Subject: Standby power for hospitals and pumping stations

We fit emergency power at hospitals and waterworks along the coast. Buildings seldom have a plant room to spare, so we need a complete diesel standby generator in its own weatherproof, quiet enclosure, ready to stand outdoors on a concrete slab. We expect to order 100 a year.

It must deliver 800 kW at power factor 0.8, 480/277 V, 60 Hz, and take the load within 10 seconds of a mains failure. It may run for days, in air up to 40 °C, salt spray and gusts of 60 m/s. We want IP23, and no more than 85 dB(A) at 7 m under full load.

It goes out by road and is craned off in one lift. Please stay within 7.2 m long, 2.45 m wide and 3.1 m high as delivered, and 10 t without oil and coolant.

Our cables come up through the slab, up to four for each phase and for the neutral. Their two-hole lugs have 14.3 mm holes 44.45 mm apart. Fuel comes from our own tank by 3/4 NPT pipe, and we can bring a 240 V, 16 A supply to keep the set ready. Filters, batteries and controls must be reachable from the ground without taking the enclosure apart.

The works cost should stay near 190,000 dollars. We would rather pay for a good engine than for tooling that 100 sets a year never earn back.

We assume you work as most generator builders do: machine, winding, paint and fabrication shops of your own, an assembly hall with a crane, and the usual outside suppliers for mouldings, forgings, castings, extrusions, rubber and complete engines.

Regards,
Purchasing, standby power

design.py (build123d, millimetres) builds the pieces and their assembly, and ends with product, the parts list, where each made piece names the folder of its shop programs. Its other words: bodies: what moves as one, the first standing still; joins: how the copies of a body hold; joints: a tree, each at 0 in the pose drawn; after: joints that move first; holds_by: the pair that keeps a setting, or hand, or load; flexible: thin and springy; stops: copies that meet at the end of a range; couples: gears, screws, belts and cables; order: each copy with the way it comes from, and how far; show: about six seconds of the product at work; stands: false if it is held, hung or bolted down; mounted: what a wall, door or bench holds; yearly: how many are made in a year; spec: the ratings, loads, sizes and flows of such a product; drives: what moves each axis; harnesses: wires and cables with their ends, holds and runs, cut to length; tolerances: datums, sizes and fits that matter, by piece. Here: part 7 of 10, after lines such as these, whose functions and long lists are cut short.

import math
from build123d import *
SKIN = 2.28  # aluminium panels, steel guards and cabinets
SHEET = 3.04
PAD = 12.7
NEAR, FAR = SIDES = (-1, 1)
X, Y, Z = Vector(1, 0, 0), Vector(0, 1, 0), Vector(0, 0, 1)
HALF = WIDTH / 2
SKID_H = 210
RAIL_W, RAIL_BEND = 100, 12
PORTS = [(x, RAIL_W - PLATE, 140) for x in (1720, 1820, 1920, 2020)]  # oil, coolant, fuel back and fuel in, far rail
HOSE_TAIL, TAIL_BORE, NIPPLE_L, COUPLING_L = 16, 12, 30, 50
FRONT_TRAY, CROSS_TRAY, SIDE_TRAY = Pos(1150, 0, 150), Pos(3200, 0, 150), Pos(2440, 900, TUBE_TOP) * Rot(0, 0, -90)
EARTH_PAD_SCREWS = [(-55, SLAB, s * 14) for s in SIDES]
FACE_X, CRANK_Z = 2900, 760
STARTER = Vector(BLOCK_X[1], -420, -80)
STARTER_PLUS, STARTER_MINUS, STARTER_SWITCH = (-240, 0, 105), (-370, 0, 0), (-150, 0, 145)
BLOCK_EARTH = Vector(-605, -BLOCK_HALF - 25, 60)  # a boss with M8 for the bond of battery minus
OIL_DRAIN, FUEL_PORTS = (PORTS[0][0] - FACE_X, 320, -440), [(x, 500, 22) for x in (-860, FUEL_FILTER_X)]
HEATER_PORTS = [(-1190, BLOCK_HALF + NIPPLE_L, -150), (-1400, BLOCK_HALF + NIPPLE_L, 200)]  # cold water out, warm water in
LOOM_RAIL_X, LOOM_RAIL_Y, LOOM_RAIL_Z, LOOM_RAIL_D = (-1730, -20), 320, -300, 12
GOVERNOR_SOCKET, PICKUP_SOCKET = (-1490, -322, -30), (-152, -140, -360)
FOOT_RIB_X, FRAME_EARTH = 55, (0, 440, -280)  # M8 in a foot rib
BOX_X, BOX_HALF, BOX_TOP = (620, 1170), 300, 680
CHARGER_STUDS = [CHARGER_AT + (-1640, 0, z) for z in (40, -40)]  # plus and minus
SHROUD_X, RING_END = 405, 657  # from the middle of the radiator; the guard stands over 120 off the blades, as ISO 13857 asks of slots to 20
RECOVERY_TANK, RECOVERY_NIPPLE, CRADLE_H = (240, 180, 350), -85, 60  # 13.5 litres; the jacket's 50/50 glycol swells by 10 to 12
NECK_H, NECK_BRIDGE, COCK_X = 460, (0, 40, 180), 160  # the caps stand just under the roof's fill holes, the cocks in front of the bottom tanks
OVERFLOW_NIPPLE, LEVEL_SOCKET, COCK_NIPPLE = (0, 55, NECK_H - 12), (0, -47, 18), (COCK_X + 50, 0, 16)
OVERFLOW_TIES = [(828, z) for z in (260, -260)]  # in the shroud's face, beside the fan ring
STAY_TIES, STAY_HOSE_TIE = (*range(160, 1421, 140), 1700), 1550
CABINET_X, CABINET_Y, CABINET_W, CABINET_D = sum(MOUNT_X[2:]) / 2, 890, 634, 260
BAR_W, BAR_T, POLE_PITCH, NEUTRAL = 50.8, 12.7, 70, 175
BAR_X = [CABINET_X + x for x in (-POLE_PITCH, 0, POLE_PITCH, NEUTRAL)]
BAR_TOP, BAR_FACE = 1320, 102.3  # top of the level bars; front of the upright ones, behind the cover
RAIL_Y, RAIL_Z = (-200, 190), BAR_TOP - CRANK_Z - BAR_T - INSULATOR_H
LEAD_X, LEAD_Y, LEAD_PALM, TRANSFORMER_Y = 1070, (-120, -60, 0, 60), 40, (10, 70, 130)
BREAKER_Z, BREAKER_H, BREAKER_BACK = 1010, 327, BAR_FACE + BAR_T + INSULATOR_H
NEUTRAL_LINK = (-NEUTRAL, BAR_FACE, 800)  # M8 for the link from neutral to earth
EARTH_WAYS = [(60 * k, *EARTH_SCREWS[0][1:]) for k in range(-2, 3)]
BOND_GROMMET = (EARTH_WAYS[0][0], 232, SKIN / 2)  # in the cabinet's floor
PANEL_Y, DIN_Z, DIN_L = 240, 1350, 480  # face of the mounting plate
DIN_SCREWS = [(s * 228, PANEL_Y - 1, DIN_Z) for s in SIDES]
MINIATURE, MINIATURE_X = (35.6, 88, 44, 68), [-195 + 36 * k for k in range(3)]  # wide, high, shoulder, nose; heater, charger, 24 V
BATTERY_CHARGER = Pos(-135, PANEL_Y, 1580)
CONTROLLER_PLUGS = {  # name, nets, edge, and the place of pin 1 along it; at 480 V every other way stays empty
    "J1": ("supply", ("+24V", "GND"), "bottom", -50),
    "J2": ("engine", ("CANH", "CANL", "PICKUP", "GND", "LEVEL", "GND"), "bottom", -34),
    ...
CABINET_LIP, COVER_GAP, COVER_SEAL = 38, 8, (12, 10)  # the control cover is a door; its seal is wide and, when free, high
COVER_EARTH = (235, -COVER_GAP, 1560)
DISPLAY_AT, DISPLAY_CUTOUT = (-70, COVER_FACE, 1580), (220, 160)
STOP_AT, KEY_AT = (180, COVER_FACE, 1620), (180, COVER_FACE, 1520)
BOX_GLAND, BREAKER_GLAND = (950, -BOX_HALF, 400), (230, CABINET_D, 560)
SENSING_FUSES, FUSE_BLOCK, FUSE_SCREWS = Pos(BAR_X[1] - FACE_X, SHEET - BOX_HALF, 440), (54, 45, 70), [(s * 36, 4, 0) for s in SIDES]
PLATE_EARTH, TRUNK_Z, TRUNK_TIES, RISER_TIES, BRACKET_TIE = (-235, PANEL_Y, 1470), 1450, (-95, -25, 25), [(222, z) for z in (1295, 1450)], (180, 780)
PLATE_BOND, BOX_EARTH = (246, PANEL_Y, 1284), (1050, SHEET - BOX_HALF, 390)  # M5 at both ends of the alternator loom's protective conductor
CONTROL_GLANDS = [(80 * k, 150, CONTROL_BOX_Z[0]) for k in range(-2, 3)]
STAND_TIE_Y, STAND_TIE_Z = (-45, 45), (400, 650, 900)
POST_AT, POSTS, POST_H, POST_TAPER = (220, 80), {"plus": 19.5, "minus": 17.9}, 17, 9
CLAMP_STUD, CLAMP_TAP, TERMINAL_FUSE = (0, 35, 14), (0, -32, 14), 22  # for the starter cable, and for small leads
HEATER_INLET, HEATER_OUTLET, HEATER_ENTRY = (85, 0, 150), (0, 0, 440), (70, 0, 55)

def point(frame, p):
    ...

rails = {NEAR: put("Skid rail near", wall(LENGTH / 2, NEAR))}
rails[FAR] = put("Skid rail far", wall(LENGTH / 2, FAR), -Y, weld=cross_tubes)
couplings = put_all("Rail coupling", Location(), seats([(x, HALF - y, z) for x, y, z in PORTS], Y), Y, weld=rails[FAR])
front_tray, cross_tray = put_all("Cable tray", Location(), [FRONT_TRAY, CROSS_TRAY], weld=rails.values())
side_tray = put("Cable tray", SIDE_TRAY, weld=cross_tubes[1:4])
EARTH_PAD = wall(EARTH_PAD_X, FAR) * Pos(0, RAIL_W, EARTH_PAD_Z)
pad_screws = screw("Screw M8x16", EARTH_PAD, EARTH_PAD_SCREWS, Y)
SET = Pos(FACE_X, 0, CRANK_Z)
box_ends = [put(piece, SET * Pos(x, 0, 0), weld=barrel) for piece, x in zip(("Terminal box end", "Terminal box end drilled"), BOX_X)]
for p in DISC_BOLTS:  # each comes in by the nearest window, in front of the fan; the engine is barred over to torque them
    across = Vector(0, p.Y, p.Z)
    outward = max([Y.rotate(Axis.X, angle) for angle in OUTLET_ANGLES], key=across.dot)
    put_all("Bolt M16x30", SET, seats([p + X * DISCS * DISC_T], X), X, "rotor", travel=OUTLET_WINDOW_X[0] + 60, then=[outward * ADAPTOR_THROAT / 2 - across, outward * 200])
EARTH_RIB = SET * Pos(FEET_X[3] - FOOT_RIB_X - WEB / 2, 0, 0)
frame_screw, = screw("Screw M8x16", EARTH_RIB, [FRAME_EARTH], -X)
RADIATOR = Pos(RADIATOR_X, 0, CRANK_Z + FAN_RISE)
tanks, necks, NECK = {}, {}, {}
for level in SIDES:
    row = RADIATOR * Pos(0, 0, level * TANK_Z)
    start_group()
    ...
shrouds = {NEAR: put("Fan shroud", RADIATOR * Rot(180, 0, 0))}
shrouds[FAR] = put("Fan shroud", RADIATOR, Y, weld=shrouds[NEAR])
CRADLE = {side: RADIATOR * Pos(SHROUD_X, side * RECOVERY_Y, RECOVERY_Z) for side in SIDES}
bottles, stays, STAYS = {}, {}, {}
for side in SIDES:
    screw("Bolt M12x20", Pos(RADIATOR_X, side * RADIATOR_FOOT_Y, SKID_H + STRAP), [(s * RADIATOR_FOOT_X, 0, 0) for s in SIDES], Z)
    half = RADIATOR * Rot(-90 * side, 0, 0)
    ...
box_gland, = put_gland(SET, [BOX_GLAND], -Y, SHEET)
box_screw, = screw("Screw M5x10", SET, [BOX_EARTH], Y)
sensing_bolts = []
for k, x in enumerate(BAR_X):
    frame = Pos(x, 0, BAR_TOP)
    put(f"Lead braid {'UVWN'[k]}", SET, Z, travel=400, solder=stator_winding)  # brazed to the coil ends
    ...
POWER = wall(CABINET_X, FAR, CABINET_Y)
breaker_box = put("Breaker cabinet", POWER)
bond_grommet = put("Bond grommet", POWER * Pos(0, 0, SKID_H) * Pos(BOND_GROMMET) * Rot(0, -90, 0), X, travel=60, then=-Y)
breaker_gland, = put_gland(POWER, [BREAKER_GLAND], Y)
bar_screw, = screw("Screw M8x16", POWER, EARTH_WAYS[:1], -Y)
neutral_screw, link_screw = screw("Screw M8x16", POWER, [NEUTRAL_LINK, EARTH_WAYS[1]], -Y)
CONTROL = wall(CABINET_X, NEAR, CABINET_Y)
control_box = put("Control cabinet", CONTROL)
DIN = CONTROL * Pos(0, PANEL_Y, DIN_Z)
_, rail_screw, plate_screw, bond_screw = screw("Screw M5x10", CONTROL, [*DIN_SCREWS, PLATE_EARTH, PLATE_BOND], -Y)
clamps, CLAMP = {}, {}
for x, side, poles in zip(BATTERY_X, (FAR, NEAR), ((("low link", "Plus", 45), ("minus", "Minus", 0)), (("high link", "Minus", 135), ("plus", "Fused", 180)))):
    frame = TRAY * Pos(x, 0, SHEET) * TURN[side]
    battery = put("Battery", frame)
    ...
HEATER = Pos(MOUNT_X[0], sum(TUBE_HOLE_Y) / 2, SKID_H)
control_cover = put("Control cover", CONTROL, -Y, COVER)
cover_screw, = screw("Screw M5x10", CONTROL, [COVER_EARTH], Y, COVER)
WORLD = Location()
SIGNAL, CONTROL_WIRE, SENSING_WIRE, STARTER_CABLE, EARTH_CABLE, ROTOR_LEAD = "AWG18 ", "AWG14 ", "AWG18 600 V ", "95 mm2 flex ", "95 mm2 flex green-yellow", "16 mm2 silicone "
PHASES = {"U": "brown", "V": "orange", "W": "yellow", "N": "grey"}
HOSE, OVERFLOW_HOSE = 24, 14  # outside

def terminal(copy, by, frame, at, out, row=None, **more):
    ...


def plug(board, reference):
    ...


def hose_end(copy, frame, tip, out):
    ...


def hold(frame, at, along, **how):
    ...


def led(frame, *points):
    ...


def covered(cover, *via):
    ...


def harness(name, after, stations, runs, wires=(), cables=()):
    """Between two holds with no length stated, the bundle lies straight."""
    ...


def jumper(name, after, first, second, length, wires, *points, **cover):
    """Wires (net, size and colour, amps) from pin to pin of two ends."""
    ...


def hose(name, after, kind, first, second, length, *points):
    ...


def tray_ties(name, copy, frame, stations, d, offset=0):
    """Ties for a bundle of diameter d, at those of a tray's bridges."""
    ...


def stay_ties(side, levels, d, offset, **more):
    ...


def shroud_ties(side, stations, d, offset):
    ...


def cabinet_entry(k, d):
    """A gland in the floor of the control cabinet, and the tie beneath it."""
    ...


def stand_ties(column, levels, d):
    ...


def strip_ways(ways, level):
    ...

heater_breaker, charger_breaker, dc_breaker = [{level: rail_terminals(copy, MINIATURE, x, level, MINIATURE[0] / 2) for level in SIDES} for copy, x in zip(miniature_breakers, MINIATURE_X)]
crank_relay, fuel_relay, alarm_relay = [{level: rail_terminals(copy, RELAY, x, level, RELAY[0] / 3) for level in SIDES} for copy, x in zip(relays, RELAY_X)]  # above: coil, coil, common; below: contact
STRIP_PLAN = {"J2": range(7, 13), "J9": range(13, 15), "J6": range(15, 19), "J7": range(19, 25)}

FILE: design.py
harness("Control wiring", "Controller board-1", {
    "breaker": dc_breaker[1], "crank": crank_relay[1], "fuel": fuel_relay[1], "alarm": alarm_relay[1], "return": strip_ways((1, 2), 1), "supply": plug("Controller", "J1"), "relays": plug("Controller", "J5"),
    "charger": terminal("Battery charger-1", "ferrule", CONTROL * BATTERY_CHARGER, (0, -25, -65), -Z, X, pitch=8),
    "stop": terminal("Stop button body-1", "ferrule", CONTROL * Pos(STOP_AT), (0, 45, 0), Y, X, pitch=10),
    "display plug": plug("Controller", "J3"), "display": terminal("Display-1", "ferrule", CONTROL * Pos(DISPLAY_AT), (70, 40, 20), Y, X, pitch=5),
    "mode plug": plug("Controller", "J4"), "mode": terminal("Mode switch-1", "ferrule", CONTROL * Pos(KEY_AT), (0, 45, 0), Y, X, pitch=7),
    "plate earth": terminal(rail_screw, "ring M5", CONTROL, DIN_SCREWS[1], X, -Y), "cover earth": terminal(cover_screw, "ring M5", CONTROL, COVER_EARTH, -Z, Y),
    "wall": hold(CONTROL, (CABINET_W / 2 - SKIN - 6, 190, 1560), Z, by="glue", on=control_box), "hinge": hold(CONTROL, (CABINET_W / 2 - SKIN - 8, 110, 1400), Y, by="glue", on=control_box),
    "cover": hold(CONTROL, (COVER_EARTH[0], 8 - COVER_GAP, 1430), Z, by="glue", on=control_cover),
    **{f"tie {k}": hold(CONTROL, (x, PANEL_Y - 6, TRUNK_Z), X, tie="Mounting plate-1") for k, x in enumerate(TRUNK_TIES, 1)}},
    [["tie 1", "tie 2", "tie 3"], ["breaker", 75, "tie 1"], ["charger", 90, "tie 1"], ["crank", 85, "tie 2"], ["fuel", 120, "tie 3"], ["alarm", 85, "tie 3"],
     ["tie 3", 90, "return"], ["tie 3", 85, "supply"], ["tie 3", 65, "relays"],
     covered("sleeve", "tie 2", 420, *led(CONTROL, (20, 180, 1455), (220, 165, 1415)), "hinge"), covered("sleeve", "display plug", 365, *led(CONTROL, (130, 190, 1705), (270, 185, 1680)), "wall"),
     covered("sleeve", "mode plug", 290, *led(CONTROL, (200, 205, 1705), (285, 200, 1670)), "wall"), ["plate earth", 180, "hinge"], covered("sleeve", "wall", 205, "hinge"),
     covered("spiral", "hinge", 320, *led(CONTROL, (260, 55, 1330), (235, 20, 1310)), "cover"),  # hangs in a loop across the hinge
     ["cover", 255, *led(CONTROL, (215, 75, 1570)), "stop"], ["cover", 170, *led(CONTROL, (210, 70, 1500)), "mode"], covered("sleeve", "cover", 380, *led(CONTROL, (130, 90, 1560)), "display"), ["cover", 125, "cover earth"]],
    [["+24V", "breaker.1", "supply.1", CONTROL_WIRE + "red", 2], ["+24V", "breaker.1", "stop.1", CONTROL_WIRE + "red", 6], ["GND", "supply.2", "return.2", CONTROL_WIRE + "black", 2],
     ["CHARGE", "charger.1", "breaker.2", CONTROL_WIRE + "red", 10], ["GND", "charger.2", "return.1", CONTROL_WIRE + "black", 10],
     ["ARMED", "stop.2", "fuel.3", CONTROL_WIRE + "orange", 6], ["ARMED", "fuel.3", "crank.3", CONTROL_WIRE + "orange", 0.1], ["ARMED", "crank.3", "relays.5", CONTROL_WIRE + "orange", 0.1],
     *[["VBAT", f"{a}.1", f"{b}.1", SIGNAL + "red", 0.2] for a, b in (("relays", "alarm"), ("alarm", "crank"), ("crank", "fuel"))],
     *[[f"{name.upper()}_COIL", f"relays.{k}", f"{name}.2", SIGNAL + "blue", 0.1] for k, name in enumerate(("crank", "fuel", "alarm"), 2)],
     *[[net, f"{device} plug.{k}", f"{device}.{k}", SIGNAL + ("white" if net == "GND" else "blue"), 0.2] for device, reference in (("display", "J3"), ("mode", "J4")) for k, net in enumerate(CONTROLLER_PLUGS[reference][1], 1)],
     ["PE", "plate earth.1", "cover earth.1", "2.5 mm2 green-yellow"]])

# ---- 240 V: the site's supply lands under the charger's breaker and on the earth screw of the plate
LINES = (("L1", "black"), ("L2", "red"))
jumper("Mains link", "Controller board-1", charger_breaker[-1], heater_breaker[-1], 95, [(net, "2.5 mm2 " + colour, 12.5) for net, colour in LINES], *led(DIN, (sum(MINIATURE_X[:2]) / 2, -30, -85)))
jumper("Charger mains leads", "Controller board-1", charger_breaker[1], terminal("Battery charger-1", "ferrule", CONTROL * BATTERY_CHARGER, (-45, -25, -65), -Z, X, pitch=8), 120,
       [(f"CHARGER_{net}", "2.5 mm2 " + colour, 1.5) for net, colour in LINES])
jumper("Charger earth", "Controller board-1", terminal(plate_screw, "ring M5", CONTROL, PLATE_EARTH, X, -Y), terminal("Battery charger-1", "ferrule", CONTROL * BATTERY_CHARGER, (-60, -25, -65), -Z), 65, [("PE", "2.5 mm2 green-yellow")])
down, across, along_side = stand_ties(0, STAND_TIE_Z[::-1], 14), tray_ties("cross", cross_tray, CROSS_TRAY, range(1, 12, 2), 14, -9), tray_ties("side", side_tray, SIDE_TRAY, (10, 9, 7, 5, 3, 2), 14)
harness("Heater cable", "Jacket heater-1", {
    "breaker": heater_breaker[1], "earth": terminal(plate_screw, "ring M5", CONTROL, PLATE_EARTH, (-0.4, 0, -1), -Y), "heater": terminal("Jacket heater-1", "lead", HEATER, HEATER_ENTRY, X),
    "plate": hold(CONTROL, (-250, PANEL_Y - 7, 1380), Z, by="glue", on="Mounting plate-1"), **cabinet_entry(0, 14), **down, **across, **along_side},
    [["breaker", 125, *led(CONTROL, (-222, 218, 1435)), "plate"], ["earth", 85, "plate"],
     covered("conduit 10", "plate", 245, "gland", "bar", 265, *down, 515, *led(WORLD, (3395, -880, 270), (3290, -905, 225), (3200, -850, 190)), *across, 295, *led(WORLD, (3160, 865, 235)), *along_side, 270, *led(WORLD, (1760, 840, 245)), "heater")],
    [*[[f"HEATER_{net}", f"breaker.{k}", f"heater.{k}", "2.5 mm2 " + colour, 12.5] for k, (net, colour) in enumerate(LINES, 1)], ["PE", "earth.1", "heater.3", "2.5 mm2 green-yellow"]])

# ---- Currents and voltages, from the terminal box to regulator and controller
RAIL_EDGE = (RAIL_Y[1] - BAR_W / 2 - 6, RAIL_Z - PAD / 2)
harness("Sensing leads", "Terminal bar-4", {
    **{phase: terminal(bolt, "ring M8", WORLD, (x, RAIL_Y[0], BAR_TOP), -Y, Z) for phase, bolt, x in zip("UVW", sensing_bolts, BAR_X)},
    **{f"fuse {phase}": terminal("Sensing fuse block-1", "ferrule", SET * SENSING_FUSES, (k * FUSE_BLOCK[0] / 3, 22, FUSE_BLOCK[2] / 2), Z) for k, phase in enumerate("UVW", -1)}},
    [covered("sleeve", phase, 135, f"fuse {phase}") for phase in "UVW"], [[f"BAR_{phase}", f"{phase}.1", f"fuse {phase}.1", f"{CONTROL_WIRE}600 V {PHASES[phase]}", 0.01] for phase in "UVW"])
harness("Alternator loom", "@control cabinet", {
    **{phase: terminal(f"Current transformer-{k + 1}", "lead", WORLD, (BAR_X[k], TRANSFORMER_Y[k], BAR_TOP - 40), -Z) for k, phase in enumerate("UVW")},
    "neutral": terminal(sensing_bolts[3], "ring M8", WORLD, (BAR_X[3], RAIL_Y[0], BAR_TOP), (-1, -1, 0), Z, after="Terminal bar-4"), "regulator": plug("Regulator", "J3"),
    "fuses": terminal("Sensing fuse block-1", "ferrule", SET * SENSING_FUSES, (0, FUSE_BLOCK[1], 10 - FUSE_BLOCK[2] / 2), Y, X, pitch=FUSE_BLOCK[0] / 3, after="Sensing fuse block-1"),
    "currents": strip_ways(STRIP_PLAN["J7"], -1), "voltages": {**plug("Controller", "J8"), "fitted_in_place": True},
    "box earth": terminal(box_screw, "ring M5", SET, BOX_EARTH, -X, Y, after=box_screw), "plate earth": terminal(bond_screw, "ring M5", CONTROL, PLATE_BOND, (-0.5, -0.6, -1), -Y),
    **{f"rail {k}": hold(SET, (x, *RAIL_EDGE), X, by="glue", on="Terminal rail-2", after="Sensing fuse block-1") for k, x in enumerate((842, 940, 1070), 1)},
    "wall": hold(SET, (BOX_X[1] - SHEET / 2 - 6, 0, RAIL_Z - 20), Y, by="glue", on=box_ends[1]), "box fork": hold(SET, Vector(BOX_GLAND) + Y * 50, Y), "box": hold(SET, Vector(BOX_GLAND) - Y * 10, Y, by=box_gland),
    **cabinet_entry(4, 15), "fork": hold(CONTROL, Vector(CONTROL_GLANDS[4]) + Z * 30, Z),
    **{f"riser {k}": hold(CONTROL, (x, PANEL_Y - 4, z), Z, tie="Mounting plate-1") for k, (x, z) in enumerate(RISER_TIES, 1)}},
    [["U", 225, "rail 1"], ["V", 120, "rail 1"], ["W", 85, "rail 2"], covered("braid", "rail 1", "rail 2", "rail 3", 215, "wall", 395, *led(SET, (1110, -125, 478), (990, -170, 420)), "box fork"),
     covered("sleeve", "fuses", 215, *led(SET, (880, -185, 405)), "box fork"), ["neutral", 245, *led(SET, (930, -250, 520), (925, -215, 440)), "box fork"], ["regulator", 215, *led(SET, (1010, -240, 460), (970, -210, 420)), "box fork"],
     covered("spiral", "box fork", "box", 570, *led(WORLD, (3860, -520, 1040), (3867, -680, 980)), "bar", "gland", "fork"), ["fork", 120, "currents"],
     ["box earth", 110, "box fork"], ["fork", 135, "plate earth"],
     covered("sleeve", "fork", 140, "riser 1", 170, *led(CONTROL, (212, 222, DIN_Z)), "riser 2", 175, *led(CONTROL, (268, 225, 1540)), "voltages")],
    [*[[net, f"{phase}.{pin}", f"currents.{2 * k + pin}", CONTROL_WIRE + colour, 4] for k, phase in enumerate("UVW") for pin, net, colour in ((1, f"CT_{phase}", PHASES[phase]), (2, "GND", "white"))],
     *[[phase, f"fuses.{k + 1}", f"{board}.{2 * k + 1}", SENSING_WIRE + PHASES[phase], 0.01] for k, phase in enumerate("UVW") for board in ("regulator", "voltages")],
     ["N", "neutral.1", "voltages.7", SENSING_WIRE + PHASES["N"], 0.01],
     ["PE", "box earth.1", "plate earth.1", "4 mm2 green-yellow"],  # the terminal box is welded to the barrel, which the frame bond ties to the earth pad
     ["GND>PE", "currents.6", "plate earth.1", CONTROL_WIRE + "green-yellow"]])  # earths the common of the current transformers

# ---- Batteries in series to the starter, and the earth bonds
# The amps listed are the lasting charge; cranking draws 900 A for 15 seconds
ON_STARTER = SET * Pos(STARTER)


def clamp_stud(name, out, size="M10", at=CLAMP_STUD):
    return terminal(clamps[name], f"ring {size}", WORLD, point(CLAMP[name], at), out, Z)


jumper("Battery link", "Jacket heater-1", clamp_stud("low link", X), clamp_stud("high link", -X), 142, [("+12V", STARTER_CABLE + "black", 35)])
jumper("Starter plus cable", "Jacket heater-1", clamp_stud("plus", Y), terminal("Starter-1", "ring M12", ON_STARTER, STARTER_PLUS, -Y, -X), 525, [("BATTERY", STARTER_CABLE + "red", 35)], *led(WORLD, (2270, -540, 520), (2345, -570, 700)))
jumper("Starter minus cable", "Jacket heater-1", clamp_stud("minus", Y), terminal("Starter-1", "ring M12", ON_STARTER, STARTER_MINUS, (0, -1, -1), -X), 355, [("GND", STARTER_CABLE + "black", 35)])
jumper("Battery minus bond", "Jacket heater-1", terminal("Starter-1", "ring M12", ON_STARTER, STARTER_MINUS, Z, -X), terminal("Engine block-1", "ring M8", SET, BLOCK_EARTH, (-0.5, -0.3, -1), -Y), 180, [("GND>PE", "25 mm2 flex green-yellow")])
low_pad, high_pad = [terminal(copy, "ring M8", EARTH_PAD, at, -X, Y, mm2=95) for copy, at in zip(pad_screws, EARTH_PAD_SCREWS)]  # tube lugs 95-8
harness("Earth bar bond", bar_screw, {
    "pad": {**high_pad, "after": frame_screw}, "floor": hold(POWER * Pos(0, 0, SKID_H), BOND_GROMMET, Z, by=bond_grommet), "bar": terminal(bar_screw, "ring M8", POWER, EARTH_WAYS[0], -Z, -Y, mm2=95)},
    [["pad", 400, *led(WORLD, (3860, 860, 134), (3835, 715, 120)), "floor", 184, "bar"]], [["PE", "pad.1", "bar.1", EARTH_CABLE]])
jumper("Neutral bond", link_screw, terminal(neutral_screw, "ring M8", POWER, NEUTRAL_LINK, (-1, 0, -0.6), -Y, mm2=95), terminal(link_screw, "ring M8", POWER, EARTH_WAYS[1], (-1, 0, 0.6), -Y, mm2=95), 570,
       [("N>PE", EARTH_CABLE)], *led(POWER, (-275, 115, 715), (-260, 190, 600)))
jumper("Frame bond", frame_screw, low_pad, terminal(frame_screw, "ring M8", EARTH_RIB, FRAME_EARTH, Y, -X, mm2=95), 820, [("PE", EARTH_CABLE)], *led(WORLD, (3890, 840, 100), (3895, 640, 125), (3905, 585, 300)))

# ---- Engine loom
down, across = stand_ties(1, STAND_TIE_Z[1::-1], 16), tray_ties("cross", cross_tray, CROSS_TRAY, (4, 6, 8, 9), 16, 9)
on_rail = {f"rail {k}": hold(SET, (x, s * LOOM_RAIL_Y, LOOM_RAIL_Z - (LOOM_RAIL_D + 17) / 2), X if s else Y, tie="Engine block-1", after="Starter-1") for k, (x, s) in enumerate(
    [(-50, NEAR), (-320, NEAR), (-480, NEAR), (-760, NEAR), (-1060, NEAR), (-1380, NEAR), (-1620, NEAR), (LOOM_RAIL_X[0], 0), (-1620, FAR)], 1)}
outward, up_stay = tray_ties("front", front_tray, FRONT_TRAY, (3, 2, 1), 6, 6), stay_ties(NEAR, STAY_TIES, 6, 4)
over_near, over_far = shroud_ties(NEAR, (3, 1), 6, 7), {**shroud_ties(NEAR, (0,), 6, 7), **shroud_ties(FAR, (0,), 6, 7)}
harness("Engine loom", "Jacket heater-1", {
    "breaker": dc_breaker[-1], "crank": crank_relay[-1], "fuel": fuel_relay[-1], "return": strip_ways((1, 2), -1), "signals": strip_ways(STRIP_PLAN["J2"], -1), "trip": strip_ways(STRIP_PLAN["J6"], -1),
    "plus": clamp_stud("plus", X, "M6", Vector(CLAMP_TAP) + Z * TERMINAL_FUSE), "charge": clamp_stud("plus", (1, 1, 0), "M6", Vector(CLAMP_TAP) + Z * TERMINAL_FUSE), "minus": clamp_stud("minus", X, "M6", CLAMP_TAP),
    "starter": terminal("Starter-1", "ring M5", ON_STARTER, STARTER_SWITCH, Y, Z),
    "starter plus": terminal("Starter-1", "ring M12", ON_STARTER, STARTER_PLUS, Y, -X), "starter minus": terminal("Starter-1", "ring M12", ON_STARTER, STARTER_MINUS, (0, 1, -1), -X),
    **{f"charging {pole}": terminal("Charging alternator-1", "ring M8", SET, at, -Y, X) for pole, at in zip(POSTS, CHARGER_STUDS)},
    "governor": terminal("Engine block-1", "Deutsch 4", SET, GOVERNOR_SOCKET, -Z, X), "pickup": terminal("Engine flywheel housing-1", "Deutsch 2", SET, PICKUP_SOCKET, -Y, X),
    **{f"level {word}": terminal(necks[1, side], "Deutsch 2", NECK[1, side], LEVEL_SOCKET, -Y, X) for side, word in zip(SIDES, ("near", "far"))},
    "main breaker": terminal("Breaker-1", "ferrule", POWER, (1.5 * POLE_PITCH, 110, BREAKER_Z - 60), X, Z, pitch=6),
    "fork": hold(CONTROL, Vector(CONTROL_GLANDS[2]) + Z * 30, Z), **cabinet_entry(2, 16), **down, **tray_ties("cross", cross_tray, CROSS_TRAY, (3,), 16, 9), **across, **on_rail, **outward, **up_stay, **over_near, **over_far,
    "back": hold(POWER, (290, CABINET_D + 8, 380), Z, by="glue", on=breaker_box), "far gland": hold(POWER, Vector(BREAKER_GLAND) + Y * 10, Y, by=breaker_gland),
    "skid": hold(WORLD, (1050, RAIL_W - HALF + 3.5, 188), (-1, 0, 0.3), by="glue", on=rails[NEAR]),
    "bracket": hold(POWER, (BRACKET_TIE[0], BREAKER_BACK - 7.5, BRACKET_TIE[1]), Z, tie="Breaker bracket-1")},
    [["breaker", 175, "fork"], ["crank", 140, "fork"], ["fuel", 125, "fork"], ["return", 135, "fork"], ["signals", 170, "fork"], covered("ties", "trip", 205, "fork"),
     covered("braid", "fork", "gland", "bar", 570, *down, 485, *led(WORLD, (3385, -640, 270), (3260, -580, 215)), "cross 3", 570, *led(WORLD, (3150, -330, 230), (3000, -320, 400)), *list(on_rail)[:-2],
             400, *led(SET, (-1722, -255, -314)), "rail 8", 400, *led(SET, (-1722, 255, -314)), "rail 9"),
     covered("conduit 10", "cross 3", *across, 425, *led(WORLD, (3225, 560, 190), (3310, 612, 245), (3395, 618, 290)), "back", 240, *led(WORLD, (3450, 570, 510)), "far gland", 320, *led(POWER, (205, 150, 620)), "bracket", 220, "main breaker"),
     ["rail 1", 220, "pickup"], covered("sleeve", "rail 2", 505, *led(SET, (-420, -328, -200), (-440, -328, 10)), "starter"),
     covered("sleeve", "rail 3", 485, *led(WORLD, (2330, -450, 440), (2290, -660, 470)), "plus"), covered("sleeve", "rail 3", 575, *led(WORLD, (2200, -450, 420), (2165, -650, 450)), "minus"),
     covered("sleeve", "rail 3", 470, *led(WORLD, (2320, -450, 455), (2275, -640, 485)), "charge"),
     ["starter plus", 515, *led(SET, (-560, -326, -50), (-620, -326, -240)), "rail 4"], ["starter minus", 310, "rail 4"], covered("braid", "rail 6", 325, "governor"),
     ["rail 9", 645, *led(SET, (-1510, 335, -230), (-1560, 325, 80)), "charging plus"], ["rail 9", 540, *led(SET, (-1520, 345, -230), (-1570, 335, 10)), "charging minus"],
     covered("braid", "rail 7", 435, *led(WORLD, (1190, -320, 330), (1158, -350, 190)), *outward, 250, *led(WORLD, (1140, -850, 185)), "skid", 235, *up_stay, 320, *led(WORLD, (540, -925, 1960)), *over_near, *over_far, 520, *led(WORLD, (420, 280, 2120), (280, 300, 2165)), "level far"),
     covered("braid", "shroud -1", 635, *led(WORLD, (490, -45, 2060), (400, -90, 2175), (260, -230, 2175)), "level near")],
    [["FEED", "plus.1", "breaker.1", "4 mm2 red", 10], ["FEED", "charge.1", "breaker.2", "4 mm2 red", 10], ["GND", "minus.1", "return.1", "4 mm2 black", 10], ["CRANK", "crank.1", "starter.1", CONTROL_WIRE + "violet"],
     ["RUN", "fuel.1", "governor.1", CONTROL_WIRE + "orange", 6], ["GND", "return.2", "governor.2", CONTROL_WIRE + "black", 6],
     ["BATTERY", "charging plus.1", "starter plus.1", "16 mm2 flex red", 35], ["GND", "charging minus.1", "starter minus.1", "16 mm2 flex black", 35],
     ["LEVEL", "signals.5", "level near.1", SIGNAL + "blue", 0.01], ["LEVEL_LINK", "level near.2", "level far.1", SIGNAL + "blue", 0.01], ["GND", "level far.2", "signals.6", SIGNAL + "white", 0.01],
     *[[net, f"trip.{k}", f"main breaker.{k}", SIGNAL + ("white" if net == "GND" else "blue"), 0.1] for k, net in enumerate(CONTROLLER_PLUGS["J6"][1], 1)]],
    [{"kind": "2x0.5 screened twisted pair cable", "d": 5, "from": "signals", "to": unit, "cores": cores} for unit, cores in (
        ("governor", [["CANH", "1", "3", "yellow", 0.05], ["CANL", "2", "4", "green", 0.05]]), ("pickup", [["PICKUP", "3", "1", "white", 0.01], ["GND", "4", "2", "black", 0.01]]))])

# ---- Hoses
oil_port, coolant_port, *fuel_ports = [hose_end(copy, WORLD, (x, HALF - y - COUPLING_L, z), -Y) for copy, (x, y, z) in zip(couplings, PORTS)]


def engine_port(at):
    return hose_end("Engine block-1", SET, at, Y)


hose("Oil drain hose", "Jacket heater-1", "black NBR oil hose", engine_port(OIL_DRAIN), oil_port, 660, *led(WORLD, (PORTS[0][0], 580, 145)))
for title, at, port in zip(("Fuel return hose", "Fuel supply hose"), FUEL_PORTS, fuel_ports):
    hose(title, "Jacket heater-1", "black NBR fuel hose", engine_port(at), port, 900, *led(WORLD, (FACE_X + at[0], 660, 650), (FACE_X + at[0], 730, 270)))
hose("Heater inlet hose", "Jacket heater-1", "silicone heater hose", engine_port(HEATER_PORTS[0]), hose_end("Jacket heater-1", HEATER, HEATER_INLET, X), 660, *led(WORLD, (1725, 500, 560), (1810, 670, 410)))
hose("Heater outlet hose", "Jacket heater-1", "silicone heater hose", engine_port(HEATER_PORTS[1]), hose_end("Jacket heater-1", HEATER, HEATER_OUTLET, Z), 620)
across = tray_ties("front", front_tray, FRONT_TRAY, (5, 7), HOSE)
harness("Coolant drain hoses", "Jacket heater-1", {
    **{word: {**hose_end(necks[-1, side], NECK[-1, side], COCK_NIPPLE, X), "after": necks[-1, FAR]} for side, word in zip(SIDES, ("near", "far"))}, "port": coolant_port, **across,
    "tee": hold(FRONT_TRAY, (0, 480, 40), Y, by="splice")},
    [["near", 925, *led(WORLD, (1000, -420, 200)), *across, 345, "tee"], ["far", 820, *led(WORLD, (1000, 340, 200)), "tee"], ["tee", 980, *led(WORLD, (1300, 610, 215), (1650, 610, 229), (1810, 740, 165)), "port"]],
    cables=[{"kind": "black EPDM coolant hose", "d": HOSE, "from": a, "to": "tee"} for a in ("near", "far", "port")])
for side, word in zip(SIDES, ("near", "far")):
    over, down = shroud_ties(side, (2,), OVERFLOW_HOSE, -5), stay_ties(side, [STAY_HOSE_TIE], OVERFLOW_HOSE, -7, after=stays[side])
    face = {f"face {k}": hold(RADIATOR, (SHROUD_X + (OVERFLOW_HOSE + 1) / 2, side * y, z), Z, tie=shrouds[side]) for k, (y, z) in enumerate(OVERFLOW_TIES, 1)}
    harness(f"Overflow hose {word}", "@radiator", {
        "neck": terminal(necks[1, side], "fitting", NECK[1, side], OVERFLOW_NIPPLE, Y), "standpipe": hold(NECK[1, side], Vector(NECK_BRIDGE) + Y * (OVERFLOW_HOSE + 7) / 2, Z, tie=necks[1, side]), **over, **down, **face,
        "bottle": terminal(bottles[side], "fitting", CRADLE[side], (RECOVERY_TANK[0] / 2 + 0.5 + RECOVERY_NIPPLE, 0, RECOVERY_TANK[2] + 25), Z, after=stays[side])},
        [["neck", 345, *led(NECK[1, side], (0, 125, NECK_H - 80)), "standpipe", 545, *led(WORLD, (380, side * 540, 2175)), *over, 590, *led(WORLD, (540, side * 870, 2000), (535, side * 950, 1900)), *down,
          295, *led(WORLD, (600, side * 915, 1580), (645, side * 860, 1530)), *face, 169, "bottle"]],
        cables=[{"kind": "black EPDM overflow hose", "d": OVERFLOW_HOSE, "from": "neck", "to": "bottle"}])
